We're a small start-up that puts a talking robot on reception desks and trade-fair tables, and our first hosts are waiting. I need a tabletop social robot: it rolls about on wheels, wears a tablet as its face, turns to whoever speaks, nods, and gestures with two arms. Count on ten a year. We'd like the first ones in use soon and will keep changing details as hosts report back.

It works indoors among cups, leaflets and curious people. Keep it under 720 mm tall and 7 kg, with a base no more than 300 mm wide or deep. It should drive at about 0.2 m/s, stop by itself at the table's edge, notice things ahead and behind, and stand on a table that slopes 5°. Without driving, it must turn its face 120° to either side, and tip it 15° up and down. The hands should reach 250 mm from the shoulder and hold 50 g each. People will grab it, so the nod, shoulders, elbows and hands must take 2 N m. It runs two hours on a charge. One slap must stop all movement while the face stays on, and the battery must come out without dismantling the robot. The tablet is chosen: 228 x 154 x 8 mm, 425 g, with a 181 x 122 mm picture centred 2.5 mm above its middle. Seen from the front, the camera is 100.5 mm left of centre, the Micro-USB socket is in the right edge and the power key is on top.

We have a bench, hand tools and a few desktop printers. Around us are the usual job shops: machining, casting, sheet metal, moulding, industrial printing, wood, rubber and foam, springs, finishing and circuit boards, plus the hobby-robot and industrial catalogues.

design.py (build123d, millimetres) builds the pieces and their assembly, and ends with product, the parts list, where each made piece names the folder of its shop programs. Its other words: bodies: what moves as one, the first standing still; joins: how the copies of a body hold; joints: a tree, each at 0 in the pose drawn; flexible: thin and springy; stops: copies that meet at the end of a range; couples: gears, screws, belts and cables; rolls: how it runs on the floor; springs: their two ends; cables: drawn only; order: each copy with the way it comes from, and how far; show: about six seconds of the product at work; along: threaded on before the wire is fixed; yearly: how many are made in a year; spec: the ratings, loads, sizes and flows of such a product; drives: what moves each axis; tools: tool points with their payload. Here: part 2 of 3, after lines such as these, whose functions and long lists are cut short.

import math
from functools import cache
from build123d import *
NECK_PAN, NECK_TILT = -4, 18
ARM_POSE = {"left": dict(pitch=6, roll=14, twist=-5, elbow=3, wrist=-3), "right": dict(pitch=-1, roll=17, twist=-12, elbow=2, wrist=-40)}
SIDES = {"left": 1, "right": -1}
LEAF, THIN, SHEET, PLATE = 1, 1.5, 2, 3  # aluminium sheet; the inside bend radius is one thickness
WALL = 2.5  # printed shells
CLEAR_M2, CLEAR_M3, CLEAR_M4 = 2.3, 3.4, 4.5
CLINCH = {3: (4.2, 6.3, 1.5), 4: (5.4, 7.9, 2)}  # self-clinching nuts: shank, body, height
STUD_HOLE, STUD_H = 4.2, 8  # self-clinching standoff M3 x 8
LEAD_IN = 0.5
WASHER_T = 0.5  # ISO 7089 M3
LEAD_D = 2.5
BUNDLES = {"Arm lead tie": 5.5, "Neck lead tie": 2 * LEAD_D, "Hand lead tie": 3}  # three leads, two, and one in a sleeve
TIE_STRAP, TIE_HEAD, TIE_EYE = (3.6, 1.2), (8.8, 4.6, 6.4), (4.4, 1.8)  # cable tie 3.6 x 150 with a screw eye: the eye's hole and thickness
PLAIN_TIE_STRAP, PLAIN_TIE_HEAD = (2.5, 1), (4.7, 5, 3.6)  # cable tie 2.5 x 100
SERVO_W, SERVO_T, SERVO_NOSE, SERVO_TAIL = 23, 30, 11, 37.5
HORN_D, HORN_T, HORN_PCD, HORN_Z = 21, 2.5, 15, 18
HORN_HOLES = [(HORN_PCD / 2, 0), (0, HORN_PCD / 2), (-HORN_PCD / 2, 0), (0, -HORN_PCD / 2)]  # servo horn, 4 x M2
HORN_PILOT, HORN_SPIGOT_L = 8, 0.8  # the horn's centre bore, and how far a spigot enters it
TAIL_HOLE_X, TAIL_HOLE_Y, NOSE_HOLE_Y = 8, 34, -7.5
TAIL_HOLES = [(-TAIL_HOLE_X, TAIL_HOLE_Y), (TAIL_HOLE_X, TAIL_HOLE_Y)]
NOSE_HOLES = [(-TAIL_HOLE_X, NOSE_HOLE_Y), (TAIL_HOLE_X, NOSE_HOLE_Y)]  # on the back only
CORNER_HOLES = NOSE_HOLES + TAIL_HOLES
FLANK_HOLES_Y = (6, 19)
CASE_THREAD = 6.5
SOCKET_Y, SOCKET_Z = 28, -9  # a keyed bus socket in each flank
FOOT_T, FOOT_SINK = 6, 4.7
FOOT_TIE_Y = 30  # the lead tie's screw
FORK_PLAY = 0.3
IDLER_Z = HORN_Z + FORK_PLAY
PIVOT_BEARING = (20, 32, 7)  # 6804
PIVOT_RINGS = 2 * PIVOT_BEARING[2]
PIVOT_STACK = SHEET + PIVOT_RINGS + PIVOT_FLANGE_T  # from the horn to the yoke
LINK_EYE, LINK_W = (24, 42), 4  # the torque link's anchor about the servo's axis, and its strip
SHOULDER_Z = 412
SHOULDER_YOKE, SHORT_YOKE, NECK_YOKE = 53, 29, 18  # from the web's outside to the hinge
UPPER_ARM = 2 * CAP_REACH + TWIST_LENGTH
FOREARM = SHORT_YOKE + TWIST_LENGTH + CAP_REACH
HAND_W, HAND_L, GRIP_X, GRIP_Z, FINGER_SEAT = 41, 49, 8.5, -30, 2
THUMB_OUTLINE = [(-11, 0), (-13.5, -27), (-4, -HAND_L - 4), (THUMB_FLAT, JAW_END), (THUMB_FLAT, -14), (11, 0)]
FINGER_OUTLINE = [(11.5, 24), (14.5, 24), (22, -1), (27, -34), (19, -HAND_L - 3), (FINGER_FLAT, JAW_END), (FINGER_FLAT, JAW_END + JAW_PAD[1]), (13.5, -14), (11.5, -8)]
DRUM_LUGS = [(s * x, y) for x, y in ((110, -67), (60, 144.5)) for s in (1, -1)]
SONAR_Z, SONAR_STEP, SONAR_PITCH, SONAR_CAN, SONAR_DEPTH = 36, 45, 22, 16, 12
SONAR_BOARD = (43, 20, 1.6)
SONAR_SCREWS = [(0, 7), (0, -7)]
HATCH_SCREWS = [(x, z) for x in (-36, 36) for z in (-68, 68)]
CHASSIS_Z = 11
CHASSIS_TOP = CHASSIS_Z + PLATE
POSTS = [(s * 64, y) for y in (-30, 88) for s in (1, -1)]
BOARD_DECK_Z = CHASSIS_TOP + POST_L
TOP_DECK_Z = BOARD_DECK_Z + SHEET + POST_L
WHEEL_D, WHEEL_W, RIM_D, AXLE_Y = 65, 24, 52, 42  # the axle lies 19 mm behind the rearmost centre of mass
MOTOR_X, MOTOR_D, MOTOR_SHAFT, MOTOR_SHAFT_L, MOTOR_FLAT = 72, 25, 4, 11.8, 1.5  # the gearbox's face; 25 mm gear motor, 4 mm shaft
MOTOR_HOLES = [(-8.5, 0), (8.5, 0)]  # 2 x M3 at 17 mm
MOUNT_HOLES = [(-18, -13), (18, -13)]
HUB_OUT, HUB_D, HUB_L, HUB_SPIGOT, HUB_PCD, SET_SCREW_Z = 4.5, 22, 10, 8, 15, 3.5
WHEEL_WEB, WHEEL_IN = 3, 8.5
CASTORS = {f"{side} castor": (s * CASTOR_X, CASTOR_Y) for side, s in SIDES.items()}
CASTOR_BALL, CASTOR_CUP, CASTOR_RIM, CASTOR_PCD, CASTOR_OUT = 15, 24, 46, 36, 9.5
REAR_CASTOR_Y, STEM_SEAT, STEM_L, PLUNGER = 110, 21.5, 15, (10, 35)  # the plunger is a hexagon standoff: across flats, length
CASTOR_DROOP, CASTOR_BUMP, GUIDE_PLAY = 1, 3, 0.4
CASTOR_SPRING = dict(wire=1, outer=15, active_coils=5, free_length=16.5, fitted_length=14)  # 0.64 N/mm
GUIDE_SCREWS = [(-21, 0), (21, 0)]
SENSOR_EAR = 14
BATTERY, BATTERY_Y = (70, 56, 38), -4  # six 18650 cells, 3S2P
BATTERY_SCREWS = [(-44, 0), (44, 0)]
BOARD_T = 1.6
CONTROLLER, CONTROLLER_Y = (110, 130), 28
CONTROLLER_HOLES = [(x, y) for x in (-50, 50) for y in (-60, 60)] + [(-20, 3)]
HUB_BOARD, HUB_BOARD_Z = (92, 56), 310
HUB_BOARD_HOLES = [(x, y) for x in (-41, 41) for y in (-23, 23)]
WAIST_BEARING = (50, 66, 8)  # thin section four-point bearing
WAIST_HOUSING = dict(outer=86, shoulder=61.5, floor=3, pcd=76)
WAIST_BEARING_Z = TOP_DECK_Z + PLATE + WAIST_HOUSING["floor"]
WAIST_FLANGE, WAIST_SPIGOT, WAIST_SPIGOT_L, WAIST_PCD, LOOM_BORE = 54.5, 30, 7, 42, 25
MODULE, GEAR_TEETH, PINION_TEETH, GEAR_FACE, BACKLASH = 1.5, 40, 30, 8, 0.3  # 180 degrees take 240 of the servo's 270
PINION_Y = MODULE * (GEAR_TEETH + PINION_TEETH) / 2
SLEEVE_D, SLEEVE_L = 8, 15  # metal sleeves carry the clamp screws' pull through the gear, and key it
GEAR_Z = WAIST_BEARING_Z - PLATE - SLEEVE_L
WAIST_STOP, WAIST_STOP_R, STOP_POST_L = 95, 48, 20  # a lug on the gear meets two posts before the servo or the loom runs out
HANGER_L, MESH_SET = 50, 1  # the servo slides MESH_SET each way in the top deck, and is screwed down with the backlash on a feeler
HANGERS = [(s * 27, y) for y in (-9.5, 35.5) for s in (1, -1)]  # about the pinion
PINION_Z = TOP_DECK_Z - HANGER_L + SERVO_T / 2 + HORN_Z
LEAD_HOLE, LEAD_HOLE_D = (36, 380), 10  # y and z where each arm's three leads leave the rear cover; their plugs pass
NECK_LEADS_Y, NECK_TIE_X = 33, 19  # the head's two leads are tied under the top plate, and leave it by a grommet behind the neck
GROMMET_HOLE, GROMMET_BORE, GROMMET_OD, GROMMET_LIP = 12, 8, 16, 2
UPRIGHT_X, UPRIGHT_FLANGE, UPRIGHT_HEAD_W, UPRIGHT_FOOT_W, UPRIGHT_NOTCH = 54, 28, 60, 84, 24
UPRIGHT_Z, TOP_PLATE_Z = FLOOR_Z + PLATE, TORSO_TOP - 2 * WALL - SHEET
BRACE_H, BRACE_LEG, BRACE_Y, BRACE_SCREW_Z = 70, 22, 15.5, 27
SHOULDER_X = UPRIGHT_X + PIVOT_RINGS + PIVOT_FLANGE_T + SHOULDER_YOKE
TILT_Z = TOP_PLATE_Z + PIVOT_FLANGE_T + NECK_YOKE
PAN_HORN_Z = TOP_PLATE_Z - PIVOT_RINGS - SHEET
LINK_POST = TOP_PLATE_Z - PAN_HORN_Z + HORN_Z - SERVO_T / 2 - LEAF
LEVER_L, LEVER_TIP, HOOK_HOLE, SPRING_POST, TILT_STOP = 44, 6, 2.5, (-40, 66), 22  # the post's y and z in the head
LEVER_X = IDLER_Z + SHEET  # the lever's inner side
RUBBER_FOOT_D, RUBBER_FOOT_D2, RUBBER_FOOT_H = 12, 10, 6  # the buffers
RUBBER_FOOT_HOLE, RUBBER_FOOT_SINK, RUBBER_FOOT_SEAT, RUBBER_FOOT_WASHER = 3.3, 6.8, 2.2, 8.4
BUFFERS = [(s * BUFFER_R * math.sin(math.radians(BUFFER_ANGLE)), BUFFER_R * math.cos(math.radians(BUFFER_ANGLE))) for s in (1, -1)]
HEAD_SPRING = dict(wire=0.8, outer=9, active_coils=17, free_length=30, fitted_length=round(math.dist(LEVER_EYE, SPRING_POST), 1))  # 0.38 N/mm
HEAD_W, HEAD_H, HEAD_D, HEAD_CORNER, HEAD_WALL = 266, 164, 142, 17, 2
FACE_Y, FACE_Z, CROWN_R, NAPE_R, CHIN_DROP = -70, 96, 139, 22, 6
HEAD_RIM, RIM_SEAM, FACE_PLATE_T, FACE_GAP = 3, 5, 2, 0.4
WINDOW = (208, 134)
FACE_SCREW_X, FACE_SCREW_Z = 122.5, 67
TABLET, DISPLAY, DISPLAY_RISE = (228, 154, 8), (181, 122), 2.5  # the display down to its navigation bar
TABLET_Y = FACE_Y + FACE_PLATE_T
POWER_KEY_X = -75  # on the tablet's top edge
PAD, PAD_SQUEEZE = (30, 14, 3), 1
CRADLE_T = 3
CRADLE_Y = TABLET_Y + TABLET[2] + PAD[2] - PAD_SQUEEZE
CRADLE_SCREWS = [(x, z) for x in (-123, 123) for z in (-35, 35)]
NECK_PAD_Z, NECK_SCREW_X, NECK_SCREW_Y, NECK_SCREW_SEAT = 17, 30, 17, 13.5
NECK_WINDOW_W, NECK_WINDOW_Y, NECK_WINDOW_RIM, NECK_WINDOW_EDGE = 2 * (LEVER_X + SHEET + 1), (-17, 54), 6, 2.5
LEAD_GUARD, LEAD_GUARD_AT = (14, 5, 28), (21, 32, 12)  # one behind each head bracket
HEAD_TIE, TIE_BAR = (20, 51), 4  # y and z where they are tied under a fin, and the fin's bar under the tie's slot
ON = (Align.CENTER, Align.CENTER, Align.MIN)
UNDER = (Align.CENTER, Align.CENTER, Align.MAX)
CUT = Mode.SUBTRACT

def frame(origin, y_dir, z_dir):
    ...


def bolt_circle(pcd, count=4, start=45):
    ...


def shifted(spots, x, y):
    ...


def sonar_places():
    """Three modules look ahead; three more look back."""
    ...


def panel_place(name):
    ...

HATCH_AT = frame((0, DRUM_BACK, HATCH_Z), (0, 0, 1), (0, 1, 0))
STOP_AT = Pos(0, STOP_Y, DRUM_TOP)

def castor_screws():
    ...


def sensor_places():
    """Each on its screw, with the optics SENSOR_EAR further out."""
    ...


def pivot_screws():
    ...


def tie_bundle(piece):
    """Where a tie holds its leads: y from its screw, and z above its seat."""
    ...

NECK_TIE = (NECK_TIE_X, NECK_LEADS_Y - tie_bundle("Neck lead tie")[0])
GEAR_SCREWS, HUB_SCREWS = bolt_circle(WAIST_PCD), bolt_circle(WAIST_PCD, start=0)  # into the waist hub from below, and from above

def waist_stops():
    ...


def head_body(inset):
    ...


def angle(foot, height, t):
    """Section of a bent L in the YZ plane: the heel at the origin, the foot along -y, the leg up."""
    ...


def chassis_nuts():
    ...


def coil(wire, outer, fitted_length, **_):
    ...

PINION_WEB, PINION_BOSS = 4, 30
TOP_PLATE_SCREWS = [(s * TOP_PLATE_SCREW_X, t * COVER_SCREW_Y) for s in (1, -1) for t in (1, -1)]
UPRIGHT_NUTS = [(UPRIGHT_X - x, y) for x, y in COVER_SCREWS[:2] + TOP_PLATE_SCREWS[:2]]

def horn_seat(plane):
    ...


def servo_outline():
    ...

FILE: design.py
def make_thumb():
    """The moving jaw: a fork on the hand servo's horn and idler, about the y axis."""
    with BuildPart() as thumb:
        with BuildSketch(Plane.XZ):
            Polygon(*THUMB_OUTLINE, align=None)
            fillet(vertices().sort_by(Axis.Y)[0], 4)
            fillet(vertices().sort_by(Axis.X)[0], 35)
            Circle(11)
        extrude(amount=HAND_W / 2, both=True)
        with Locations((0, 0, -19)):
            Box(40, HORN_Z + IDLER_Z, 40, align=ON, mode=CUT)
        with BuildSketch(Plane.YZ):  # the fork's mouth flares
            with Locations((0, 9.5)):
                Trapezoid(HORN_Z + IDLER_Z + 1.6, 2, 68, align=(Align.CENTER, Align.MAX), rotation=180)
        extrude(amount=20, both=True, mode=CUT)
        with BuildSketch(Plane.XY.offset(-19)):  # hollow
            with Locations((-2.5, 0)):
                RectangleRounded(14, 2 * HORN_Z - 1, 3)
        extrude(amount=-14, mode=CUT)
        with Locations(frame((0, HAND_W / 2, 0), (0, 0, 1), (0, 1, 0)), frame((0, -HAND_W / 2, 0), (0, 0, 1), (0, -1, 0))):
            Cylinder(9.8, (HAND_W - HORN_Z - IDLER_Z) / 2 - THIN, align=UNDER, mode=CUT)
        extrude(horn_seat(Plane.XZ), amount=HAND_W, both=True, mode=CUT)
    return thumb.part


def make_finger():
    """The fixed jaw, screwed to the hand servo's flank."""
    half = HAND_W / 2 - 1
    with BuildPart() as finger:
        with BuildSketch(Plane.XZ):
            Polygon(*FINGER_OUTLINE, align=None)
            fillet(vertices().sort_by(Axis.Y)[0], 3.5)
            fillet(vertices().sort_by(Axis.X)[-1], 20)
            fillet(vertices().sort_by_distance((*FINGER_OUTLINE[2], 0))[0], 60)
        extrude(amount=half, both=True)
        with BuildSketch(Plane.YZ):
            Polygon((-half, -HAND_L - 1), (half, -HAND_L - 1), (half, 2), (8, 23.5), (-8, 23.5), (-half, 2), align=None)
            fillet(vertices(), 5)
        extrude(amount=40, mode=Mode.INTERSECT)
        with BuildSketch(Plane.YZ):  # hollow palm
            with Locations((0, -13)):
                RectangleRounded(2 * (half - WALL), 22, 3)
        extrude(amount=19, mode=CUT)
        with Locations(*[frame((SERVO_W / 2, 0, z), (0, 0, 1), (1, 0, 0)) for z in FLANK_HOLES_Y]):
            Cylinder(CLEAR_M2 / 2 + 0.1, FINGER_SEAT, align=ON, mode=CUT)
            with Locations((0, 0, FINGER_SEAT)):
                Cylinder(2.5, 15, align=ON, mode=CUT)
    return finger.part


# ---------------------------------------------------------------- head

NECK_SCREWS = [(s * NECK_SCREW_X, t * NECK_SCREW_Y) for s in (1, -1) for t in (1, -1)]
OPENING = (HEAD_W - 2 * HEAD_RIM, HEAD_H - 2 * HEAD_RIM, HEAD_CORNER - HEAD_RIM)


def face_frame(y):
    """On the middle of the face at depth y: x across, y up, z forward."""
    return frame((0, y, FACE_Z), (0, 0, 1), (0, -1, 0))


def make_head_shell():
    with BuildPart() as fittings:
        with Locations(face_frame(FACE_Y)):  # the rim is thicker
            Box(HEAD_W, HEAD_H + 4, 9, align=UNDER)
        with BuildSketch(Plane(face_frame(FACE_Y + 20))):
            RectangleRounded(*OPENING)
        extrude(amount=20, mode=CUT)
        with Locations(face_frame(TABLET_Y)), GridLocations(2 * FACE_SCREW_X + 11, 2 * FACE_SCREW_Z + 12, 2, 2):
            Box(20, 24, 11, align=UNDER)
        with Locations(face_frame(CRADLE_Y + CRADLE_T)), GridLocations(2 * CRADLE_SCREWS[2][0] + 6, 2 * CRADLE_SCREWS[1][1], 2, 2):
            Box(16, 11, 11, align=UNDER)
        with Locations((0, 0, NECK_PAD_Z)):  # the neck's pad, and ribs from it across the floor
            Box(92, 64, NECK_PAD_Z, align=UNDER)
        with GridLocations(0, 66, 1, 2):
            Box(HEAD_W - 2 * HEAD_CORNER - 2, 2, NECK_PAD_Z + 4, align=ON)
        Box(NECK_WINDOW_W + 2 * NECK_WINDOW_RIM, HEAD_D, HEAD_H, align=(Align.CENTER, Align.MIN, Align.MIN), mode=CUT)
        Box(NECK_WINDOW_W + 2 * NECK_WINDOW_RIM, HEAD_D, NECK_PAD_Z, align=(Align.CENTER, Align.MIN, Align.MIN))  # the pad runs on round the window
        with BuildSketch(Plane.YZ):  # the fin that the leads are tied under
            y, z = HEAD_TIE
            Polygon((y - 5, z), (FACE_Y + HEAD_D, z), (FACE_Y + HEAD_D, z + 30), (y - 5, z + 9), align=None)
            with Locations((y, z + TIE_BAR)):
                Rectangle(PLAIN_TIE_STRAP[0] + 1, PLAIN_TIE_STRAP[1] + 1, align=(Align.CENTER, Align.MIN), mode=CUT)
        extrude(amount=LEAD_D, both=True)
        with Locations((0, 9)), GridLocations(94, 0, 2, 1):
            Box(2, 128, NECK_PAD_Z + 4, align=ON)
        with Locations((0, FACE_Y + HEAD_D)), GridLocations(94, 0, 2, 1):  # these two ribs run on up the nape
            Box(2, 14, NECK_PAD_Z + NAPE_R, align=ON)
        with BuildSketch(Plane.YZ.offset(-LEVER_X - SHEET / 2)):  # the spring's post; its beak points along the spring
            y, z = SPRING_POST
            Polygon((y - 14, 10), (y + 9, 10), (y + 9, z - 42), (y - 6, z - 8), (y - 6, z + 2), (y - 2, z - 2), (y + 2, z + 2), (y - 7, z + 11), (y - 14, z + 11), align=None)
            with Locations(SPRING_POST):
                Circle(LEVER_TIP / 2 + 0.2)
                Circle(HOOK_HOLE / 2, mode=CUT)
        extrude(amount=PLATE / 2, both=True)
    with BuildPart() as guards:  # they keep the leads off the brackets' cut edges
        with Locations(*[(s * LEAD_GUARD_AT[0], *LEAD_GUARD_AT[1:]) for s in (1, -1)]):
            Box(*LEAD_GUARD, align=ON)
        fillet(guards.edges(), 2)
    with BuildPart() as room:
        add(head_body(HEAD_WALL))
        add(fittings.part, mode=CUT)
    with BuildPart() as shell:
        add(head_body(0))
        fillet(shell.faces().sort_by(Axis.Y)[0].edges(), 2)
        add(room.part, mode=CUT)
        with BuildSketch(Plane(face_frame(FACE_Y + RIM_SEAM))):  # a seam sets the rim off
            Rectangle(HEAD_W + 4, HEAD_H + 4)
            RectangleRounded(HEAD_W - 1.2, HEAD_H - 1.2, HEAD_CORNER - 0.6, mode=CUT)
        extrude(amount=-0.8, mode=CUT)
        with BuildSketch(Plane.XY):  # the tilt servo, the lever and the leads pass here
            with Locations((0, NECK_WINDOW_Y[0])):
                Rectangle(NECK_WINDOW_W, NECK_WINDOW_Y[1] - NECK_WINDOW_Y[0], align=(Align.CENTER, Align.MIN))
            fillet(vertices().group_by(Axis.Y)[-1], 10)
            fillet(vertices().group_by(Axis.Y)[0], 3)
        extrude(amount=NECK_PAD_Z, mode=CUT)
        rims = shell.edges(Select.LAST).filter_by(lambda e: e.bounding_box().size.Z < 4 and abs(e.center().X) < NECK_WINDOW_W / 2 + 0.1 and e.center().Y < NECK_WINDOW_Y[1] + 0.1)
        fillet(rims, NECK_WINDOW_EDGE)
        add(guards.part)
        with Locations(*NECK_SCREWS):
            Cylinder(CLEAR_M3 / 2 + 0.1, NECK_PAD_Z, align=ON, mode=CUT)
            Cylinder(3.5, NECK_SCREW_SEAT, align=ON, mode=CUT)
        with Locations(face_frame(TABLET_Y)):  # holes for the inserts
            with Locations((-FACE_SCREW_X, FACE_SCREW_Z), (FACE_SCREW_X, FACE_SCREW_Z)):
                Cylinder(2, 7, align=UNDER, mode=CUT)
            with Locations((-FACE_SCREW_X, -FACE_SCREW_Z), (FACE_SCREW_X, -FACE_SCREW_Z)):
                Cylinder(1.5, 6, align=UNDER, mode=CUT)
        with Locations(face_frame(CRADLE_Y + CRADLE_T)), Locations(*CRADLE_SCREWS):
            Cylinder(2, 7, align=UNDER, mode=CUT)
        with Locations((POWER_KEY_X, TABLET_Y + TABLET[2] / 2, FACE_Z + HEAD_H / 2)):  # a stylus reaches the power key
            Cylinder(1.5, 10, mode=CUT)
        with BuildSketch(Plane.XZ.offset(-40)):  # sound and warm air leave here
            with Locations((0, 62)), GridLocations(10, 0, 12, 1):
                SlotOverall(36, 3.5, rotation=90)
        extrude(amount=-40, mode=CUT)
    return shell.part


def make_face_plate():
    with BuildPart() as plate:
        with BuildSketch():
            RectangleRounded(OPENING[0] - 2 * FACE_GAP, OPENING[1] - 2 * FACE_GAP, OPENING[2] - FACE_GAP)
            RectangleRounded(*WINDOW, 1, mode=CUT)
            with Locations((0, FACE_SCREW_Z)), GridLocations(2 * FACE_SCREW_X, 0, 2, 1):
                Circle(CLEAR_M3 / 2 + 0.3, mode=CUT)
            with Locations((0, -FACE_SCREW_Z)), GridLocations(2 * FACE_SCREW_X, 0, 2, 1):
                Circle(CLEAR_M2 / 2 + 0.25, mode=CUT)
        extrude(amount=FACE_PLATE_T)
    return plate.part


def make_tablet_cradle():
    """A frame behind the tablet; its front is z = 0, and four corner lips stand up round the tablet."""
    w, h, t = TABLET
    with BuildPart() as cradle:
        with BuildSketch():
            RectangleRounded(w + 5, h + 3, 8)
            with GridLocations(0, 2 * CRADLE_SCREWS[1][1], 1, 2):
                SlotOverall(2 * CRADLE_SCREWS[2][0] + 11, 12)
            with GridLocations(104, 0, 2, 1):
                RectangleRounded(94, 112, 12, mode=CUT)
            with Locations(*CRADLE_SCREWS):
                Circle(CLEAR_M3 / 2 + 0.2, mode=CUT)
        extrude(amount=-CRADLE_T)
        with BuildSketch():
            RectangleRounded(w + 5, h + 3, 8)
            RectangleRounded(w + 0.8, h + 0.6, 8, mode=CUT)
            Rectangle(w - 50, 2 * h, mode=CUT)
            Rectangle(2 * w, h - 50, mode=CUT)
        extrude(amount=t)
    return cradle.part


def make_foam_pad():
    with BuildPart() as pad:
        with BuildSketch():
            RectangleRounded(*PAD[:2], 2)
        extrude(amount=PAD[2])
    return pad.part


def make_head_bracket():
    """An L between the tilt servo's face and the head's floor; the right one carries the buffers."""
    holes, (buffer_y, buffer_z) = TAIL_HOLE_Y - NECK_PAD_Z, BUFFERS[0]
    with BuildPart() as bracket:
        extrude(angle(NECK_SCREW_X - SERVO_T / 2 + 8, holes + 5, THIN), amount=round(buffer_y) + 6, both=True)
        chamfer(bracket.edges().filter_by(Axis.Y).group_by(Axis.Z)[-1], 4)
        Box(34, 2 * (LEVER_X + SHEET + 1 - SERVO_T / 2), 4, align=ON, mode=CUT)  # the lever swings in this window
        with Locations((0, SERVO_T / 2 - NECK_SCREW_X)), GridLocations(2 * NECK_SCREW_Y, 0, 2, 1):
            Cylinder(CLINCH[3][0] / 2, THIN, align=ON, mode=CUT)
        with BuildSketch(Plane.XZ):
            with Locations((-TAIL_HOLE_X, holes), (TAIL_HOLE_X, holes)):
                Circle(CLEAR_M2 / 2 - 0.05)
            with Locations((0, buffer_z - NECK_PAD_Z)), GridLocations(2 * buffer_y, 0, 2, 1):
                Circle(CLINCH[3][0] / 2)
        extrude(amount=THIN, mode=CUT)
    return bracket.part


def make_neck_lever():
    """Screwed to the neck yoke's idler cheek, it stands up into the head."""
    with BuildPart() as lever:
        with BuildSketch():
            Circle(HORN_D / 2)
            Polygon((-9, 5), (9, 5), (LEVER_TIP / 2, LEVER_L), (-LEVER_TIP / 2, LEVER_L), align=None)
            with Locations((0, LEVER_L)):
                Circle(LEVER_TIP / 2)
                Circle(HOOK_HOLE / 2, mode=CUT)
        extrude(amount=SHEET)
        extrude(horn_seat(Plane.XY), amount=SHEET, mode=CUT)
    return lever.part


def make_head_spring():
    return coil(**HEAD_SPRING)


# ---------------------------------------------------------------- bought units


@cache
def make_servo_case():
    half = SERVO_T / 2
    with BuildPart() as case:
        extrude(servo_outline(), amount=half, both=True)
        chamfer(case.edges().group_by(Axis.Z)[0] + case.edges().group_by(Axis.Z)[-1], 0.6)
        with BuildSketch(Plane.XY.offset(half - 8), Plane.XY.offset(4 - half)):  # seams of the lid and the bottom
            with Locations((0, (SERVO_TAIL - SERVO_NOSE) / 2)):
                Rectangle(SERVO_W + 2, SERVO_TAIL + SERVO_NOSE + 2)
                RectangleRounded(SERVO_W - 0.6, SERVO_TAIL + SERVO_NOSE - 0.6, 1.7, mode=CUT)
        extrude(amount=0.5, mode=CUT)
        with BuildSketch(Plane.XY.offset(half)):  # the badge's oval
            with Locations((0, 21.5)):
                Ellipse(7.5, 3)
        extrude(amount=-0.5, mode=CUT)
        Cylinder(3.03, SERVO_T, mode=CUT)
        with Locations((0, 0, 10)):
            Cylinder(8.2, 3.2, mode=CUT)
        with Locations(*[(x, y, z) for x, y in TAIL_HOLES for z in (half - CASE_THREAD / 2, CASE_THREAD / 2 - half)]):
            Cylinder(1, CASE_THREAD, mode=CUT)
        with Locations(*[(x, y, -half) for x, y in NOSE_HOLES]):
            Cylinder(1, CASE_THREAD, align=ON, mode=CUT)
        with Locations(*[(s * SERVO_W / 2, y, 0) for s in (1, -1) for y in FLANK_HOLES_Y]):
            Cylinder(1, 10, rotation=(0, 90, 0), mode=CUT)
        with Locations((0, SOCKET_Y, SOCKET_Z)), GridLocations(SERVO_W, 0, 2, 1):
            Box(6, 7, 3, mode=CUT)
    return case.part


def servo_output(idler):
    with BuildPart() as output:
        Cylinder(3, SERVO_T + 2 if idler else SERVO_T)
        with Locations((0, 0, 10)):
            Cylinder(8, 3)  # the last gear
        discs = [Pos(0, 0, HORN_Z), Rot(180, 0, 0) * Pos(0, 0, IDLER_Z)][:1 + idler]
        with Locations(*discs):
            Cylinder(HORN_D / 2, HORN_T, align=UNDER)
            Cylinder(3, HORN_T + 2, align=UNDER)
        chamfer([e for e in output.edges().filter_by(GeomType.CIRCLE) if abs(e.arc_center.Z) > HORN_Z - 0.1], LEAD_IN)
        with Locations(*discs):
            Cylinder(HORN_PILOT / 2, HORN_SPIGOT_L + 0.4, align=UNDER, mode=CUT)
            with Locations((0, 0, -0.1)):  # the centre screw's head
                Cylinder(2.7, HORN_T, align=UNDER)
            Box(3, 0.7, 1.2, align=UNDER, mode=CUT)
            Box(0.7, 3, 1.2, align=UNDER, mode=CUT)
            with Locations(*HORN_HOLES):
                Cylinder(1, HORN_T, align=UNDER, mode=CUT)
        if not idler:
            split(bisect_by=Plane.XY.offset(2 - SERVO_T / 2))
    return output.part


def make_gear_motor_body():
    with BuildPart() as motor:
        Cylinder(MOTOR_D / 2, 25, align=UNDER)  # gearbox
        Cylinder(MOTOR_D / 2 - 0.3, 56, align=UNDER)  # can
        Cylinder(MOTOR_D / 2 - 1.5, 66, align=UNDER)  # encoder
        Cylinder(3.5, 2.5, align=ON)
        with Locations((0, MOTOR_D / 2 - 3, -61)):  # six-way socket
            Box(14, 10, 5)
        Cylinder(MOTOR_SHAFT / 2 + 0.02, 24, mode=CUT)
        with Locations((0, 0, -10)):
            Cylinder(5.2, 3.2, mode=CUT)
        with Locations(*MOTOR_HOLES):
            Cylinder(1.5, 6, align=UNDER, mode=CUT)
    return motor.part


def make_gear_motor_shaft():
    with BuildPart() as shaft:
        Cylinder(MOTOR_SHAFT / 2 - 0.01, 2 * MOTOR_SHAFT_L)
        with Locations((0, 0, -10)):
            Cylinder(5, 3)
        with Locations((0, MOTOR_FLAT + 1, 4)):
            Box(MOTOR_SHAFT, 2, 10, align=ON, mode=CUT)
    return shaft.part


def make_wheel_rim():
    with BuildPart() as rim:
        with Locations((0, 0, -WHEEL_IN)):
            Cylinder(RIM_D / 2, WHEEL_W, align=ON)
            Cylinder(RIM_D / 2 - 2, WHEEL_W, align=ON, mode=CUT)
        with BuildSketch():
            Circle(RIM_D / 2 - 1)
            Circle(HUB_SPIGOT / 2, mode=CUT)
            with Locations(*bolt_circle(HUB_PCD, 3, 270)):
                Circle(CLEAR_M3 / 2, mode=CUT)
            with PolarLocations(17.5, 6):
                Circle(4.5, mode=CUT)
        extrude(amount=WHEEL_WEB)
    return rim.part


def make_tyre():
    with BuildPart() as tyre:
        with Locations((0, 0, -WHEEL_IN)):
            Cylinder(WHEEL_D / 2, WHEEL_W, align=ON)
            fillet(tyre.edges().filter_by(GeomType.CIRCLE), 4)
            Cylinder(RIM_D / 2, WHEEL_W, align=ON, mode=CUT)
    return tyre.part


def make_castor_housing():
    with BuildPart() as housing:
        Cylinder(CASTOR_CUP / 2, 12, align=ON)
        fillet(housing.edges().group_by(Axis.Z)[-1], 3)
        Cylinder(CASTOR_RIM / 2, 2, align=UNDER)
        Cone(8, CASTOR_CUP / 2 + 0.5, 4.4, align=UNDER)
        with Locations((0, 0, CASTOR_BALL / 2 - CASTOR_OUT)):
            Sphere(CASTOR_BALL / 2 + 0.1, mode=CUT)
        with PolarLocations(CASTOR_PCD / 2, 3):
            Cylinder(CLEAR_M3 / 2, 6, mode=CUT)
    return housing.part


def make_stem_castor_housing():
    middle = CASTOR_BALL / 2 - STEM_SEAT
    with BuildPart() as housing:
        Cylinder(CASTOR_CUP / 2, -middle, align=UNDER)
        fillet(housing.edges().group_by(Axis.Z)[-1], 2.9)
        with Locations((0, 0, middle)):
            Cone(8.1, CASTOR_CUP / 2, 2.4, align=UNDER)
            Sphere(CASTOR_BALL / 2 + 0.1, mode=CUT)
        Cylinder(3, STEM_L, align=ON)  # M6
        chamfer(housing.edges().group_by(Axis.Z)[-1], 0.6)
    return housing.part


def castor_ball(out):
    with BuildPart() as ball:
        with Locations((0, 0, CASTOR_BALL / 2 - out)):
            Sphere(CASTOR_BALL / 2)
    return ball.part


def make_rubber_foot_foot():
    with BuildPart() as foot:
        with Locations((0, 0, -RUBBER_FOOT_H / 2)):
            Cone(RUBBER_FOOT_D2 / 2, RUBBER_FOOT_D / 2, RUBBER_FOOT_H)
        fillet(foot.edges().group_by(Axis.Z)[0], 0.08 * RUBBER_FOOT_H + 0.3)
        with Locations((0, 0, -RUBBER_FOOT_H / 2)):
            Cylinder(RUBBER_FOOT_HOLE / 2, RUBBER_FOOT_H, mode=Mode.SUBTRACT)
        with Locations((0, 0, -(RUBBER_FOOT_H + RUBBER_FOOT_SEAT) / 2)):
            Cylinder(RUBBER_FOOT_SINK / 2, RUBBER_FOOT_H - RUBBER_FOOT_SEAT, mode=Mode.SUBTRACT)
        with Locations((0, 0, 0.5 - RUBBER_FOOT_SEAT)):
            Cylinder(RUBBER_FOOT_WASHER / 2, 1, mode=Mode.SUBTRACT)  # the washer, moulded in
    return foot.part


def make_rubber_foot_washer():
    with BuildPart() as washer:
        with Locations((0, 0, 0.5 - RUBBER_FOOT_SEAT)):
            Cylinder(RUBBER_FOOT_WASHER / 2, 1)
            Cylinder(RUBBER_FOOT_HOLE / 2, 1, mode=Mode.SUBTRACT)
    return washer.part


def make_battery():
    with BuildPart() as pack:
        Box(*BATTERY, align=ON)
        fillet(pack.edges().filter_by(Axis.X), 6)
    return pack.part


def make_floor_sensor():
    with BuildPart() as sensor:
        with Locations((0, -SENSOR_EAR / 2 - 1)):
            Box(12, SENSOR_EAR + 12, PLATE, align=ON)
        with Locations((0, -SENSOR_EAR)):
            Box(12, 14, 8, align=ON)
            Box(8.4, 11.4, 3, align=UNDER)  # the optics look down through the chassis
            fillet(sensor.edges().filter_by(Axis.Z).group_by(Axis.Z)[0], 1.5)
        Cylinder(CLEAR_M3 / 2, PLATE, align=ON, mode=CUT)
    return sensor.part


def make_sonar_board():
    with BuildPart() as board:
        with Locations((0, 0, -SONAR_DEPTH)):
            Box(*SONAR_BOARD, align=UNDER)
            with GridLocations(SONAR_PITCH, 0, 2, 1):
                Cylinder(SONAR_CAN / 2 - 2, SONAR_DEPTH - 1, align=ON)  # transducers
            with GridLocations(28, 0, 2, 1):
                Box(10, 5, 7, align=UNDER)  # keyed sockets of the chain
            with Locations(*SONAR_SCREWS):
                Cylinder(1.25, 4, mode=CUT)
    return board.part


def make_sonar_can():
    with BuildPart() as can:
        Cylinder(SONAR_CAN / 2, SONAR_DEPTH, align=UNDER)
        Cylinder(SONAR_CAN / 2 - 2, SONAR_DEPTH, align=UNDER, mode=CUT)
        fillet(can.edges().group_by(Axis.Z)[-1], 0.6)
    return can.part


def make_tablet():
    w, h, t = TABLET
    with BuildPart() as tablet:
        with BuildSketch():
            RectangleRounded(w, h, 9)
        extrude(amount=-t)
        with Locations((0, DISPLAY_RISE)):
            Box(*DISPLAY, 1, align=UNDER, mode=CUT)
        with Locations((POWER_KEY_X, h / 2, -t / 2)):
            Box(10, 1.2, 2.5)
        with Locations((-100.5, 0)):  # front camera
            Cylinder(1.8, 0.5, align=UNDER, mode=CUT)
        with Locations((w / 2, 0, -t / 2)):  # Micro-USB B socket
            Box(12, 6.9, 1.85, mode=CUT)
    return tablet.part


def make_tablet_display():
    with BuildPart() as display:
        with Locations((0, DISPLAY_RISE)):
            Box(*DISPLAY, 1, align=UNDER)
    return display.part


def make_usb_plug():
    with BuildPart() as plug:
        Box(5.4, 6.92, 1.87, align=(Align.MAX, Align.CENTER, Align.CENTER))
        with Locations((0, -4, 0)):
            Box(9, 19, 6, align=(Align.MIN, Align.CENTER, Align.CENTER))
    return plug.part


def make_loom_grommet():
    with BuildPart() as grommet:
        Cylinder(LOOM_BORE / 2 + 2, 2, align=ON)
        Cylinder(LOOM_BORE / 2 + 0.02, 10, align=UNDER)
        Cylinder(LOOM_BORE / 2 - 2, 20, mode=CUT)
        fillet(grommet.edges().group_by(Axis.Z)[0] + grommet.edges().group_by(Axis.Z)[-1], 0.8)
    return grommet.part


def make_lead_grommet():
    with BuildPart() as grommet:
        Cylinder(LEAD_HOLE_D / 2 + 2, 2, align=ON)  # the flange lies inside the cover and takes the pull
        Cylinder(LEAD_HOLE_D / 2 + 0.02, WALL, align=UNDER)
        with Locations((0, 0, -WALL)):  # the lip that snaps through
            Cone(LEAD_HOLE_D / 2 - 0.5, LEAD_HOLE_D / 2 + 0.6, 1.5, align=UNDER)
        Cylinder(2.8, 10, mode=CUT)
    return grommet.part


def make_neck_grommet():
    with BuildPart() as grommet:
        with Locations((0, 0, GROMMET_LIP / 2), (0, 0, -SHEET - GROMMET_LIP / 2)):
            Cylinder(GROMMET_OD / 2, GROMMET_LIP)
        fillet(grommet.edges().filter_by(GeomType.CIRCLE), 0.8)
        Cylinder(GROMMET_HOLE / 2, SHEET, align=UNDER)
        Cylinder(GROMMET_BORE / 2, 4 * (SHEET + GROMMET_LIP), mode=CUT)
        fillet(grommet.edges(Select.LAST).filter_by(GeomType.CIRCLE), 0.8)
    return grommet.part


def eye_tie(piece):
    """Drawn tight, with its tail cut off. The eye lies on z = 0, and the leads run along x."""
    (width, t), (hole, eye_t), r = TIE_STRAP, TIE_EYE, BUNDLES[piece] / 2
    with BuildPart() as tie:
        with Locations((0, hole)):
            Box(*TIE_HEAD, align=(Align.CENTER, Align.MIN, Align.MIN))
        fillet(tie.edges().filter_by(Axis.Y), 1.2)
        with BuildSketch(Plane.YZ):
            with Locations(tie_bundle(piece)):
                Circle(r + t)
                Rectangle(r + t, r + t, align=Align.MAX)
                Circle(r, mode=CUT)
        extrude(amount=width / 2, both=True)
        with BuildSketch():
            Circle(hole)
            Rectangle(1.4 * hole, hole + 1, align=(Align.CENTER, Align.MIN))
            Circle(hole / 2, mode=CUT)
        extrude(amount=eye_t)
    return tie.part


def make_head_lead_tie():
    """Round the fin's bar, which lies above z = 0, and the two leads under it."""
    width, t = PLAIN_TIE_STRAP
    with BuildPart() as tie:
        for grow, mode in ((t, Mode.ADD), (0, CUT)):
            with BuildSketch(Plane.XZ):
                with Locations((0, (TIE_BAR - LEAD_D) / 2)):
                    Rectangle(2 * (LEAD_D + grow), TIE_BAR + LEAD_D + 2 * grow)
                fillet(vertices().group_by(Axis.Y)[0], LEAD_D / 2 + grow)
            extrude(amount=width / 2, both=True, mode=mode)
        with Locations(frame((LEAD_D, 0, TIE_BAR / 2 + 1), (0, 0, 1), (1, 0, 0))):
            Box(*PLAIN_TIE_HEAD, align=ON)
    return tie.part


def make_stop_body():
    with BuildPart() as body:
        Cylinder(10, 5, align=ON)
        fillet(body.edges().group_by(Axis.Z)[-1], 1.2)
        Cylinder(8, 9.5, align=UNDER)
        with Locations((0, 0, 5)):
            Cylinder(6.7, 10, mode=CUT)
    return body.part


def make_stop_head():
    with BuildPart() as head:
        with Locations((0, 0, 13)):
            Cylinder(15, 14, align=ON)
        fillet(head.edges().group_by(Axis.Z)[-1], 7)
        with Locations((0, 0, 4.2)):
            Cylinder(6.56, 20, align=ON)
    return head.part


def make_stop_nut():
    with BuildPart() as nut:
        with Locations((0, 0, -2)):
            Cylinder(10, 4, align=UNDER)
            with PolarLocations(10, 12):
                Cylinder(1, 4, align=UNDER, mode=CUT)
            Cylinder(8, 4, align=UNDER, mode=CUT)
    return nut.part


def make_stop_contacts():
    with BuildPart() as contacts:
        with Locations((0, 0, -9.5)):
            Box(20, 20, 6, align=UNDER)
            Box(17.3, 17.8, 18.5, align=UNDER)
        with Locations((0, 0, -28)), GridLocations(8.8, 0, 2, 1):
            Box(2.8, 0.5, 6, align=UNDER)
    return contacts.part


def make_rocker_switch():
    with BuildPart() as switch:
        Box(21, 15, 2, align=ON)
        Box(19, 12.7, 11, align=UNDER)
        with BuildSketch(Plane.XZ):
            Polygon((-8.3, 2), (8.3, 2), (8.3, 5.1), (-8.3, 2.1), align=None)
        extrude(amount=5, both=True)
        with BuildSketch(Plane.XZ):  # snap wedges
            Polygon((9.4, -WALL), (10.1, -WALL), (9.4, -8), align=None)
            mirror(about=Plane.YZ)
        extrude(amount=2.8, both=True)
        with Locations((0, 0, -11)), GridLocations(7, 0, 2, 1):
            Box(0.8, 4.8, 6.1, align=UNDER)
    return switch.part


def make_charging_socket():
    with BuildPart() as socket:
        Cylinder(5, 2, align=ON)
        Cylinder(4, 8, align=UNDER)
        Cylinder(3.25, 13, align=UNDER)
        with Locations((0, 0, 2)):  # barrel socket 5.5 x 2.1
            Cylinder(2.8, 10, align=UNDER, mode=CUT)
        Cylinder(1, 9, align=UNDER)
    return socket.part


def hexagon(across_flats, height, thread, depth=None, stud=0):
    """A nut, or a standoff that is tapped depth deep, with a stud in place of the lower thread."""
    with BuildPart() as part:
        with BuildSketch():
            RegularPolygon(across_flats / 2, 6, major_radius=False, rotation=30)
        extrude(amount=height)
        with Locations((0, 0, height)):
            Cylinder(thread / 2, depth or height, align=UNDER, mode=CUT)
        if stud:
            Cylinder(thread / 2, stud, align=UNDER)
        elif depth:
            Cylinder(thread / 2, depth, align=ON, mode=CUT)
    return part.part


def sleeve(outer, bore, low, high):
    with BuildPart() as part:
        with Locations((0, 0, low)):
            Cylinder(outer / 2, high - low, align=ON)
            Cylinder(bore / 2, high - low, align=ON, mode=CUT)
    return part.part


def clinch_nut(thread):
    shank, body, height = CLINCH[thread]
    with BuildPart() as nut:
        Cylinder(body / 2, height, align=ON)
        Cylinder(shank / 2, 0.9, align=UNDER)
        Cylinder(thread / 2, 10, mode=CUT)
    return nut.part


def ball_ring(bore, outer, width, race=0):
    with BuildPart() as ring:
        Cylinder(outer / 2, width, align=ON)
        Cylinder(bore / 2, width, align=ON, mode=CUT)
        chamfer(ring.edges().filter_by(GeomType.CIRCLE), 0.3)
        if race:
            with Locations((0, 0, width / 2)):
                Torus(race / 2, 2.08, mode=CUT)
    return ring.part


def make_waist_balls():
    bore, outer, width = WAIST_BEARING
    with BuildPart() as balls:
        with BuildSketch(Plane.XZ):  # the cage
            with Locations(((bore + outer) / 4, width / 2 + 0.8)):
                Rectangle(1.4, 3.2)
        revolve(axis=Axis.Z)
        with Locations((0, 0, width / 2)), PolarLocations((bore + outer) / 4, 26):
            Sphere(2)
    return balls.part

SCREW_HEADS = {("ISO7045", 2): (4, 1.6), ("TAPPING", 2.2): (4.2, 1.83), ("ISO7380", 3): (5.7, 1.65), ("ISO7380", 4): (7.6, 2.2), ("ISO7380", 6): (10.5, 3.3)}


def screw(kind, d, length):
    across, high = SCREW_HEADS[kind, d]
    button = kind == "ISO7380"
    rim, crown = (0.15 * high, 0.22 * across) if button else (0.45 * high, 0.3 * across)
    tip, point = (0.2, 0.8 * d) if kind == "TAPPING" else (0.38 * d, 0.12 * d)
    with BuildPart() as part:
        with BuildSketch(Plane.XZ):
            with BuildLine():
                Polyline((crown, high), (0, high), (0, -length), (tip, -length), (d / 2, point - length), (d / 2, 0), (across / 2, 0), (across / 2, rim))
                RadiusArc((across / 2, rim), (crown, high), -across * 0.55)
            make_face()
        revolve(axis=Axis.Z)
        with BuildSketch(Plane.XY.offset(high)):
            if button:
                RegularPolygon(0.32 * d, 6, major_radius=False)
            else:
                Rectangle(d, 0.25 * d)
                Rectangle(0.25 * d, d)
        extrude(amount=-0.6 * high, mode=CUT)
    return part.part


def make_sunk_screw():
    with BuildPart() as part:
        Cylinder(1, 10, align=UNDER)
        chamfer(part.edges().group_by(Axis.Z)[0], 0.2)
        Cone(1, 2.25, 1.25, align=UNDER)
        with BuildSketch():
            RegularPolygon(0.65, 6, major_radius=False)
        extrude(amount=-0.8, mode=CUT)
    return part.part


def make_set_screw():
    with BuildPart() as part:
        Cylinder(1.5, 8, align=UNDER)
        chamfer(part.edges().group_by(Axis.Z)[0], 0.35)
        with BuildSketch():
            RegularPolygon(0.75, 6, major_radius=False)
        extrude(amount=-2, mode=CUT)
    return part.part


# ---------------------------------------------------------------- where every copy goes, and in which order

places, bodies, joins, joints, drives, cables, tools, stops, springs = {}, {"base": []}, [], [], [], [], [], [], []
HERE, FLIP = Location(), Rot(180, 0, 0)
UP, DOWN = (0, 0, 1), (0, 0, -1)
SERVO_RATED, SERVO_STALL = 0.7, 2


def point(at, spot=(0, 0, 0)):
    return [round(v, 3) for v in (at * Pos(*spot)).position]


def heading(at, way):
    return [round(v, 6) for v in (at * Pos(*way)).position - at.position]


def fit(piece, at, body):
    """Adds a copy of the piece to a body, and gives its name."""
    places.setdefault(piece, []).append(at)
    name = f"{piece}-{len(places[piece])}"
    bodies.setdefault(body, []).append(name)
    return name


def put(copies, at=HERE, way=UP, travel=40):
    return {"put": [copies] if isinstance(copies, str) else list(copies), "from": heading(at, way), "travel": travel}


def group(name, steps, at=HERE, way=UP, travel=80):
    steps = [{"put": steps[0]["put"]}, *steps[1:]]
    return [{"group": name, "steps": steps}, put("@" + name, at, way, travel)]


def pattern(piece, at, spots, body, travel=14):
    """Screws, nuts or standoffs at spots of a face; they come along its z axis."""
    return put([fit(piece, at * Pos(*spot), body) for spot in spots], at, UP, travel)


def from_below(spots):
    return [(x, -y) for x, y in spots]


def pressed(piece, at, spots, body, into):
    step = pattern(piece, at, spots, body, 10)
    joins.extend([name, into, "press"] for name in step["put"])
    return step


def hinge(name, on, moves, at, axis, limits=None, now=0, **more):
    """limits are the controller's, from the upright, hanging pose; it also keeps the arms off the drum and the head."""
    joints.append({"name": name, "type": "hinge", "on": on, "moves": moves, "at": point(at), "axis": heading(at, axis), **more})
    if limits:
        joints[-1]["range"] = [limits[0] - now, limits[1] - now]


def servo(kind, joint, case_at, case_body, output_at, output_body, speed, ratio=1):
    unit = [fit(f"{kind} servo case", case_at, case_body), fit(f"{kind} servo output", output_at, output_body)]
    gain = 1 if ratio == 1 else 0.9 * ratio
    drives.append({"joint": joint, "by": unit, "rated": round(SERVO_RATED * gain, 2), "peak": round(SERVO_STALL * gain, 2), "speed": speed})
    return unit


def over_washer(at, body):
    """An M3 x 6 screw and its washer."""
    return [pattern("Washer M3", at, [(0, 0)], body), pattern("Screw M3x6", at * Pos(0, 0, WASHER_T), [(0, 0)], body)]


def fit_tie(piece, at, body):
    """It is screwed on open, and drawn tight once its leads are laid."""
    return [put(fit(piece, at, body), at, UP, 15), *over_washer(at * Pos(0, 0, TIE_EYE[1]), body)]


def by_its_back(name, unit, at, body, sheet, tie):
    """A twist servo gets its foot with a lead tie, and the foot is screwed to a bracket's web."""
    back = at * Pos(0, 0, -SERVO_T / 2 - FOOT_T)
    corners = pattern("Sunk screw M2x10", back * Pos(0, 0, 0.1) * FLIP, from_below(CORNER_HOLES), body)
    anchor = fit_tie(tie, back * Pos(0, FOOT_TIE_Y) * Rot(0, 180, 0), body)
    return [*group(name, [put(unit), put(fit("Servo foot", back, body), at, DOWN, 15), corners, *anchor], at, UP, 45),
            pattern("Screw M2x6", back * Pos(0, 0, -sheet) * FLIP, HORN_HOLES, body)]


def on_horn(output_at, body, sheet, idler=True):
    steps = [pattern("Screw M2x4", output_at * Pos(0, 0, HORN_Z + sheet), HORN_HOLES, body, 8)]
    if idler:
        steps.append(pattern("Screw M2x4", output_at * FLIP * Pos(0, 0, IDLER_Z + sheet), HORN_HOLES[::2], body, 8))
    return steps


def by_its_tail(case_at, body, play=FORK_PLAY):
    return [pattern("Screw M2x6", case_at * Rot(0, turn, 0) * Pos(0, 0, SERVO_T / 2 + gap + THIN), TAIL_HOLES, body, 10) for turn, gap in ((0, 0), (180, play))]


def fit_pivot(name, unit, case_at, output_at, fixed, turning, outside, screw):
    """Hub, bearings and housing go on the frame's sheet, outside it or under it; then the servo goes on the hub's spigot."""
    horn, hub_at = case_at * Pos(0, 0, HORN_Z), output_at * Pos(0, 0, HORN_Z)
    seat = horn * Pos(0, 0, SHEET) if outside else horn * Pos(0, 0, SHEET + PIVOT_RINGS) * FLIP
    hub = fit("Pivot hub", hub_at, turning)
    spindle = [put(hub)]
    for k in (1, 0):
        at = horn * Pos(0, 0, SHEET + k * PIVOT_BEARING[2])
        rings = [fit("Pivot bearing outer ring", at, fixed), fit("Pivot bearing inner ring", at, turning)]
        joins.append([hub, rings[1], "press"])
        spindle.append(put(rings, horn, DOWN, 25))
    link = case_at * Pos(0, 0, SERVO_T / 2)
    return [*group(f"{name} pivot", [put(fit("Pivot housing", seat, fixed)), *group(f"{name} spindle", spindle, seat, DOWN, 30)], seat, UP, 30),
            pattern(screw, seat * Pos(0, 0, -SHEET) * FLIP, pivot_screws(), fixed),
            put(fit("Horn washer", hub_at, turning), horn, DOWN, 15),
            *group(f"{name} servo", [put(unit), put(fit("Torque link", link, fixed), link, UP, 10), pattern("Screw M2x6", link * Pos(0, 0, LEAF), TAIL_HOLES, fixed)], horn, DOWN, 25)]


def close_pivot(case_at, output_at, fixed, turning):
    """Four screws draw yoke, hub, rings and horn together; the link is screwed down where the servo has settled."""
    return [pattern("Screw M2x25", output_at * Pos(0, 0, HORN_Z + PIVOT_STACK + SHEET), HORN_HOLES, turning, 30),
            *over_washer(case_at * Pos(*LINK_EYE, SERVO_T / 2) * FLIP, fixed)]


def lead(d, finish, start, way_out, via, end, way_in):
    """A cable from a socket over points to a socket; each place is (body, frame, point in that frame)."""
    route = [start, *via, end]
    spots = [Vector(point(at, spot)) for _, at, spot in route]
    ways = [Vector(heading(start[1], way_out)), *((b - a).normalized() + (c - b).normalized() for a, b, c in zip(spots, spots[1:], spots[2:])), Vector(heading(end[1], way_in))]
    cables.append({"d": d, "finish": finish, "through": [[s[0], list(p), [round(v, 3) for v in w.normalized()]] for s, p, w in zip(route, spots, ways)]})


def on(body, at, *spots):
    return [(body, at, spot) for spot in spots]


def fit_wheel(side):
    s, wheel = SIDES[side], f"{side} wheel"
    mount = frame((s * (MOTOR_X + SHEET), AXLE_Y, CHASSIS_TOP), (s, 0, 0), UP)
    motor = frame((s * MOTOR_X, AXLE_Y, WHEEL_D / 2), UP, (s, 0, 0))
    hub = motor * Pos(0, 0, HUB_OUT)
    rim = hub * Pos(0, 0, HUB_L)
    unit = [fit("Gear motor body", motor, "base"), fit("Gear motor shaft", motor, wheel)]
    grub = hub * frame((0, MOTOR_FLAT + 8, SET_SCREW_Z), UP, (0, 1, 0))
    hinge(wheel, "base", wheel, Pos(motor.position), (1, 0, 0))
    drives.append({"joint": wheel, "by": unit, "rated": 0.5, "peak": 1.2, "speed": 360})
    return [*group(f"{side} drive", [
        put(fit("Motor mount", mount, "base")),
        put(unit, motor, DOWN, 30),
        pattern("Screw M3x6", motor * Pos(0, 0, SHEET), MOTOR_HOLES, "base"),
        put(fit("Wheel hub", hub, wheel), motor, UP, 20),
        pattern("Set screw M3x8", grub, [(0, 0)], wheel),
        put([fit("Wheel rim", rim, wheel), fit("Tyre", rim, wheel)], motor, UP, 25),
        pattern("Screw M3x8", rim * Pos(0, 0, WHEEL_WEB), bolt_circle(HUB_PCD, 3, 270), wheel, 25)]),
        pattern("Screw M3x8", mount * Pos(0, 0, SHEET), MOUNT_HOLES, "base")]


def fit_rear_castor():
    stem, ball, top = "rear castor stem", "rear castor", Pos(0, REAR_CASTOR_Y, CHASSIS_TOP)
    seat = Pos(0, REAR_CASTOR_Y, STEM_SEAT)
    end = seat * Pos(0, 0, PLUNGER[1])
    guide, spring = fit("Castor guide", top, "base"), fit("Castor spring", seat, "base")
    cup, washer = fit("Rear castor housing", seat, stem), fit("Large washer M6", end, stem)
    joints.append({"name": "rear castor spring", "type": "slide", "on": "base", "moves": stem, "at": point(seat), "axis": list(UP), "range": [-CASTOR_DROOP, CASTOR_BUMP],
                   "lifted": True})  # the castor drops below the table only when the robot is lifted
    hinge(ball, stem, ball, Pos(0, REAR_CASTOR_Y, CASTOR_BALL / 2), (1, 0, 0))
    stops.extend({"joint": "rear castor spring", "at": at, "between": [piece, guide]} for at, piece in ((-CASTOR_DROOP, washer), (CASTOR_BUMP, cup)))
    springs.append({"copy": spring, "from": [stem, point(seat)], "to": ["base", point(seat, (0, 0, CASTOR_SPRING["fitted_length"]))]})
    return [put(guide), pattern("Screw M3x8", top * Pos(0, 0, PLATE), GUIDE_SCREWS, "base"),
            *group("plunger", [put([cup, fit("Rear castor ball", seat, ball)]), put(fit("Standoff M6x35", seat, stem), travel=20), put(spring)], way=DOWN, travel=60),
            put(washer, travel=10), pattern("Screw M6x10 with thread lock", end * Pos(0, 0, 1.6), [(0, 0)], stem)]


def fit_chassis():
    under, top = Pos(0, 0, CHASSIS_Z) * FLIP, Pos(0, 0, CHASSIS_TOP)
    chassis = fit("Chassis", Pos(0, 0, CHASSIS_Z), "base")
    steps = [{"put": [chassis]},
             pressed("Clinch nut M3", under, from_below(chassis_nuts()), "base", chassis),
             pressed("Clinch nut M3", top, sum(castor_screws(), []), "base", chassis)]
    seat = CHASSIS_Z - THIN  # shims bring the front castors down to the table
    for (ball, (x, y)), screws in zip(CASTORS.items(), castor_screws()):
        at = Pos(x, y, seat) * Rot(0, 0, 90)
        hinge(ball, "base", ball, Pos(x, y, seat - CASTOR_OUT + CASTOR_BALL / 2), (1, 0, 0))
        steps += [put(fit("Castor shim", at, "base"), way=DOWN, travel=15),
                  put([fit("Castor housing", at, "base"), fit("Castor ball", at, ball)], way=DOWN, travel=25),
                  pattern("Screw M3x10", Pos(0, 0, seat - 2) * FLIP, from_below(screws), "base")]
    steps += fit_rear_castor() + fit_wheel("left") + fit_wheel("right")
    pack = top * Pos(0, BATTERY_Y)
    pads = pattern("Foam pad", pack * Rot(0, 0, 90), [(0, -22), (0, 22)], "base")
    joins.extend([pad, chassis, "glue"] for pad in pads["put"])
    holder = fit("Battery holder", pack, "base")
    return steps + [
        put([fit("Floor sensor", top * at, "base") for at in sensor_places()], travel=20),
        put([fit("Screw M3x8", top * at * Pos(0, 0, PLATE), "base") for at in sensor_places()], travel=14),
        pads,
        put(fit("Battery", pack * Pos(0, 0, PAD[2] - PAD_SQUEEZE), "base"), travel=60),  # it is plugged in last, through the hatch
        *group("battery holder", [put(holder), pressed("Insert M3", pack * FLIP, BATTERY_SCREWS, "base", holder)], travel=60),
        pattern("Screw M3x8", under, from_below(shifted(BATTERY_SCREWS, 0, BATTERY_Y)), "base"),
        pattern("Lower spacer", top, POSTS, "base", 60),
        pattern("Screw M4x10 with thread lock", under, from_below(POSTS), "base")]  # with these and the drum's four out, the chassis drops out for service


CONTROLLER_AT = Pos(0, CONTROLLER_Y, BOARD_DECK_Z + STUD_H)
HUB_BOARD_AT = frame((0, BRACE_Y - STUD_H, HUB_BOARD_Z), UP, (0, -1, 0))
WAIST_SERVO_AT = Pos(0, PINION_Y, PINION_Z - HORN_Z)
PAN_SERVO_AT = Pos(0, 0, PAN_HORN_Z - HORN_Z) * Rot(0, 0, 180)
NECK_TIE_AT = Pos(*NECK_TIE, TOP_PLATE_Z) * Rot(0, 180, 0)
NECK_AT = Pos(0, 0, TILT_Z) * Rot(0, 0, NECK_PAN)
TILT_AT = NECK_AT * Pos(FORK_PLAY / 2, 0, 0)
HEAD_AT = TILT_AT * Rot(-NECK_TILT, 0, 0)


def fit_board(piece, at, holes, body, sheet):
    studs = pressed("Clinch standoff M3x8", at * Pos(0, 0, -STUD_H), holes, body, sheet)
    return [put(studs["put"], at, DOWN, 12), put(fit(piece, at, body), at, UP, 20), pattern("Screw M3x6", at * Pos(0, 0, BOARD_T), holes, body)]


def fit_decks():
    deck = fit("Board deck", Pos(0, 0, BOARD_DECK_Z), "base")
    steps = group("board deck", [put(deck), *fit_board("Controller board", CONTROLLER_AT, CONTROLLER_HOLES, "base", deck)])
    steps.append(pattern("Upper spacer", Pos(0, 0, BOARD_DECK_Z + SHEET), POSTS, "base", 40))
    top, bearing, gear = Pos(0, 0, TOP_DECK_Z + PLATE), Pos(0, 0, WAIST_BEARING_Z), Pos(0, 0, GEAR_Z)
    clamp, circle = bearing * Pos(0, 0, WAIST_BEARING[2]), bolt_circle(WAIST_HOUSING["pcd"])
    plate, pinion = Pos(0, PINION_Y, TOP_DECK_Z - HANGER_L - SHEET), Pos(0, PINION_Y, PINION_Z)
    under, sleeves = Pos(0, 0, TOP_DECK_Z) * FLIP, from_below(GEAR_SCREWS)
    top_deck = fit("Top deck", Pos(0, 0, TOP_DECK_Z), "base")
    hinge("waist", "base", "torso", bearing, UP, (-90, 90), after={f"{side} shoulder roll": 20 for side in SIDES})  # the hands first rise clear of the drum
    hinge("waist pinion", "base", "waist pinion", WAIST_SERVO_AT, UP)
    unit = servo("Twist", "waist", WAIST_SERVO_AT, "base", WAIST_SERVO_AT, "waist pinion", 60, GEAR_TEETH / PINION_TEETH)
    return steps + group("waist", [
        put(top_deck),
        pressed("Clinch nut M3", under, circle, "base", top_deck),
        pressed("Clinch nut M4", top, waist_stops(), "base", top_deck),
        put(fit("Waist housing", top, "base")),
        put([fit("Waist bearing outer ring", bearing, "base"), fit("Waist bearing balls", bearing, "base"), fit("Waist bearing inner ring", bearing, "torso")]),
        put(fit("Waist retainer", clamp, "base")),
        pattern("Screw M3x20", clamp * Pos(0, 0, THIN), circle, "base", 25),
        put(fit("Waist hub", bearing * Pos(0, 0, -WAIST_SPIGOT_L), "torso")),
        put(fit("Waist clamp", bearing * Pos(0, 0, -PLATE), "torso"), way=DOWN),
        put(fit("Waist gear", gear, "torso"), way=DOWN),
        pattern("Sleeve M4x15", gear * Pos(0, 0, SLEEVE_L) * FLIP, sleeves, "torso", 25),
        pattern("Large washer M4", gear * FLIP, sleeves, "torso"),
        pattern("Screw M4x25 with thread lock", gear * FLIP * Pos(0, 0, 1), sleeves, "torso", 30),
        pattern("Sleeve M4x20", under, from_below(waist_stops()), "base"),
        pattern("Screw M4x25 with thread lock", under * Pos(0, 0, STOP_POST_L), from_below(waist_stops()), "base", 30),
        *group("waist drive", [
            put(fit("Waist servo plate", plate, "base")),
            put(unit), pattern("Screw M2x8", plate * FLIP, from_below(CORNER_HOLES), "base"),
            put(fit("Waist pinion", pinion, "waist pinion")),
            put(fit("Horn washer", pinion * Pos(0, 0, PINION_WEB), "waist pinion")),
            pattern("Screw M2x8", pinion * Pos(0, 0, PINION_WEB + SHEET), HORN_HOLES, "waist pinion"),
            pattern("Standoff M3x50", plate * Pos(0, 0, SHEET), HANGERS, "base", 55),
            pattern("Screw M3x8", plate * FLIP, from_below(HANGERS), "base")], way=DOWN),
        pattern("Screw M3x8", top * Pos(0, PINION_Y), HANGERS, "base")]) + [pattern("Screw M4x10 with thread lock", top, POSTS, "base")]


def fit_drum():
    drum = fit("Drum", HERE, "base")
    lugs = from_below(DRUM_LUGS)
    steps = [put(drum), pressed("Insert M3", Pos(0, 0, CHASSIS_TOP) * FLIP, lugs, "base", drum)]
    for at in sonar_places():
        module = [fit("Sonar board", at, "base"), *(fit("Sonar can", at * Pos(s * SONAR_PITCH / 2, 0), "base") for s in (1, -1))]
        steps += [put(module, at, DOWN, 25), pattern("Tapping screw 2.2x6.5", at * Pos(0, 0, -SONAR_DEPTH - SONAR_BOARD[2]) * FLIP, SONAR_SCREWS, "base")]
    steps += [pressed("Insert M3", HATCH_AT * Pos(0, 0, -WALL), HATCH_SCREWS, "base", drum),
              put([fit("Stop button body", STOP_AT, "base"), fit("Stop button head", STOP_AT, "base")], travel=20),
              put(fit("Stop button nut", STOP_AT * Pos(0, 0, 2 - WALL), "base"), way=DOWN, travel=45),
              put(fit("Stop button contacts", STOP_AT, "base"), way=DOWN, travel=45)]
    return group("drum", steps, travel=260) + [pattern("Screw M3x8", Pos(0, 0, CHASSIS_Z) * FLIP, lugs, "base")]


def fit_hatch():
    switch, socket = map(panel_place, ("switch", "socket"))
    hatch, rocker = fit("Hatch", HERE, "base"), fit("Main switch", switch, "base")
    joins.append([rocker, hatch, "snap"])
    return group("hatch", [
        put(hatch),
        put(rocker, switch, UP, 25),
        put(fit("Charging socket", socket, "base"), socket), pattern("Nut M8x1", socket * Pos(0, 0, -WALL) * FLIP, [(0, 0)], "base", 20)], HATCH_AT, UP, 50) + [
        pattern("Screw M3x8", HATCH_AT, HATCH_SCREWS, "base")]


def arm_frames(side):
    """Shoulder, upper arm, elbow, forearm and hand, each with z up the arm and the horns toward -y."""
    s, pose = SIDES[side], ARM_POSE[side]
    shoulder = Pos(s * SHOULDER_X, 0, SHOULDER_Z) * Rot(-pose["pitch"], 0, 0)
    upper = shoulder * Rot(0, -s * pose["roll"], 0)
    elbow = upper * Rot(0, 0, pose["twist"]) * Pos(0, 0, -UPPER_ARM)
    fore = elbow * Rot(0, s * pose["elbow"], 0)
    return shoulder, upper, elbow, fore, fore * Rot(0, 0, pose["wrist"]) * Pos(0, 0, -FOREARM)


def pitch_servo(s):
    """The shoulder pitch servo's place about the roll axis."""
    return frame((-s * (SHOULDER_YOKE + PIVOT_STACK + HORN_Z), 0, 0), DOWN, (s, 0, 0))


def fit_upright(side):
    s, shoulder, link = SIDES[side], arm_frames(side)[0], f"{side} shoulder"
    at = Rot(0, 0, 90 + 90 * s) * Pos(-UPRIGHT_X, 0, UPRIGHT_Z)
    upright = fit("Upright", at, "torso")
    case, output = Pos(shoulder.position) * pitch_servo(s), shoulder * pitch_servo(s)
    unit = servo("Twist", f"{side} shoulder pitch", case, "torso", output, link, 120)
    stud = fit("Clinch standoff M3x3", case * Pos(*LINK_EYE, HORN_Z + SHEET) * FLIP, "torso")
    joins.append([stud, upright, "press"])
    return group(f"{side} upright", [
        put(upright), pressed("Clinch nut M3", at * Pos(0, 0, TOP_PLATE_Z - UPRIGHT_Z - SHEET) * FLIP, UPRIGHT_NUTS, "torso", upright), put(stud, case, UP, 12),
        put(fit("Link spacer", case * Pos(*LINK_EYE, HORN_Z) * FLIP, "torso"), case, DOWN, 12),
        *fit_pivot(link, unit, case, output, "torso", link, True, "Screw M3x8"),
        put(fit("Shoulder yoke", shoulder * frame((-s * SHOULDER_YOKE, 0, 0), (0, 1, 0), (s, 0, 0)), link), way=(s, 0, 0)),
        *close_pivot(case, output, "torso", link)], way=(s, 0, 0), travel=60)


def fit_frame():
    """The uprights come sideways onto the brace, and the three go down on the floor together."""
    brace = fit("Frame brace", frame((0, BRACE_Y, HUB_BOARD_Z), (1, 0, 0), (0, -1, 0)), "torso")
    flank = lambda s, x, way: frame((s * x, 0, HUB_BOARD_Z), UP, (way * s, 0, 0))
    pair = [(0, -BRACE_SCREW_Z), (0, BRACE_SCREW_Z)]
    return group("frame", [
        put(brace),
        *[pressed("Clinch nut M3", flank(s, UPRIGHT_X - SHEET - THIN, -1), pair, "torso", brace) for s in (1, -1)],
        *fit_board("Hub board", HUB_BOARD_AT, HUB_BOARD_HOLES, "torso", brace),
        *fit_upright("left"), *fit_upright("right"),
        *[pattern("Screw M3x6", flank(s, UPRIGHT_X, 1), pair, "torso") for s in (1, -1)]], travel=60)


def fit_pan():
    turned, top = PAN_SERVO_AT * Rot(0, 0, NECK_PAN), Pos(0, 0, TOP_PLATE_Z + SHEET)
    anchor = [(-LINK_EYE[0], -LINK_EYE[1])]
    hinge("neck pan", "torso", "neck", Pos(0, 0, TOP_PLATE_Z - PIVOT_BEARING[2]), UP, (-60, 60), NECK_PAN)
    unit = servo("Twist", "neck pan", PAN_SERVO_AT, "torso", turned, "neck", 90)
    plate, grommet = fit("Top plate", Pos(0, 0, TOP_PLATE_Z), "torso"), fit("Neck grommet", top * Pos(0, NECK_LEADS_Y), "torso")
    joins.append([grommet, plate, "snap"])
    return group("pan", [
        put(plate), pressed("Clinch nut M3", top, [NECK_TIE], "torso", plate), put(grommet, travel=10),
        *fit_tie("Neck lead tie", NECK_TIE_AT, "torso"),
        put(fit("Standoff M3x18", Pos(*anchor[0], TOP_PLATE_Z - LINK_POST), "torso"), way=DOWN),
        pattern("Screw M3x8", top, anchor, "torso"),
        *fit_pivot("neck", unit, PAN_SERVO_AT, turned, "torso", "neck", False, "Black screw M3x8"),
        put(fit("Neck yoke", NECK_AT * Pos(0, 0, -NECK_YOKE) * Rot(0, 0, 90), "neck")),
        *close_pivot(PAN_SERVO_AT, turned, "torso", "neck")], travel=70) + [
        pattern("Screw M3x6", top, TOP_PLATE_SCREWS, "torso")]
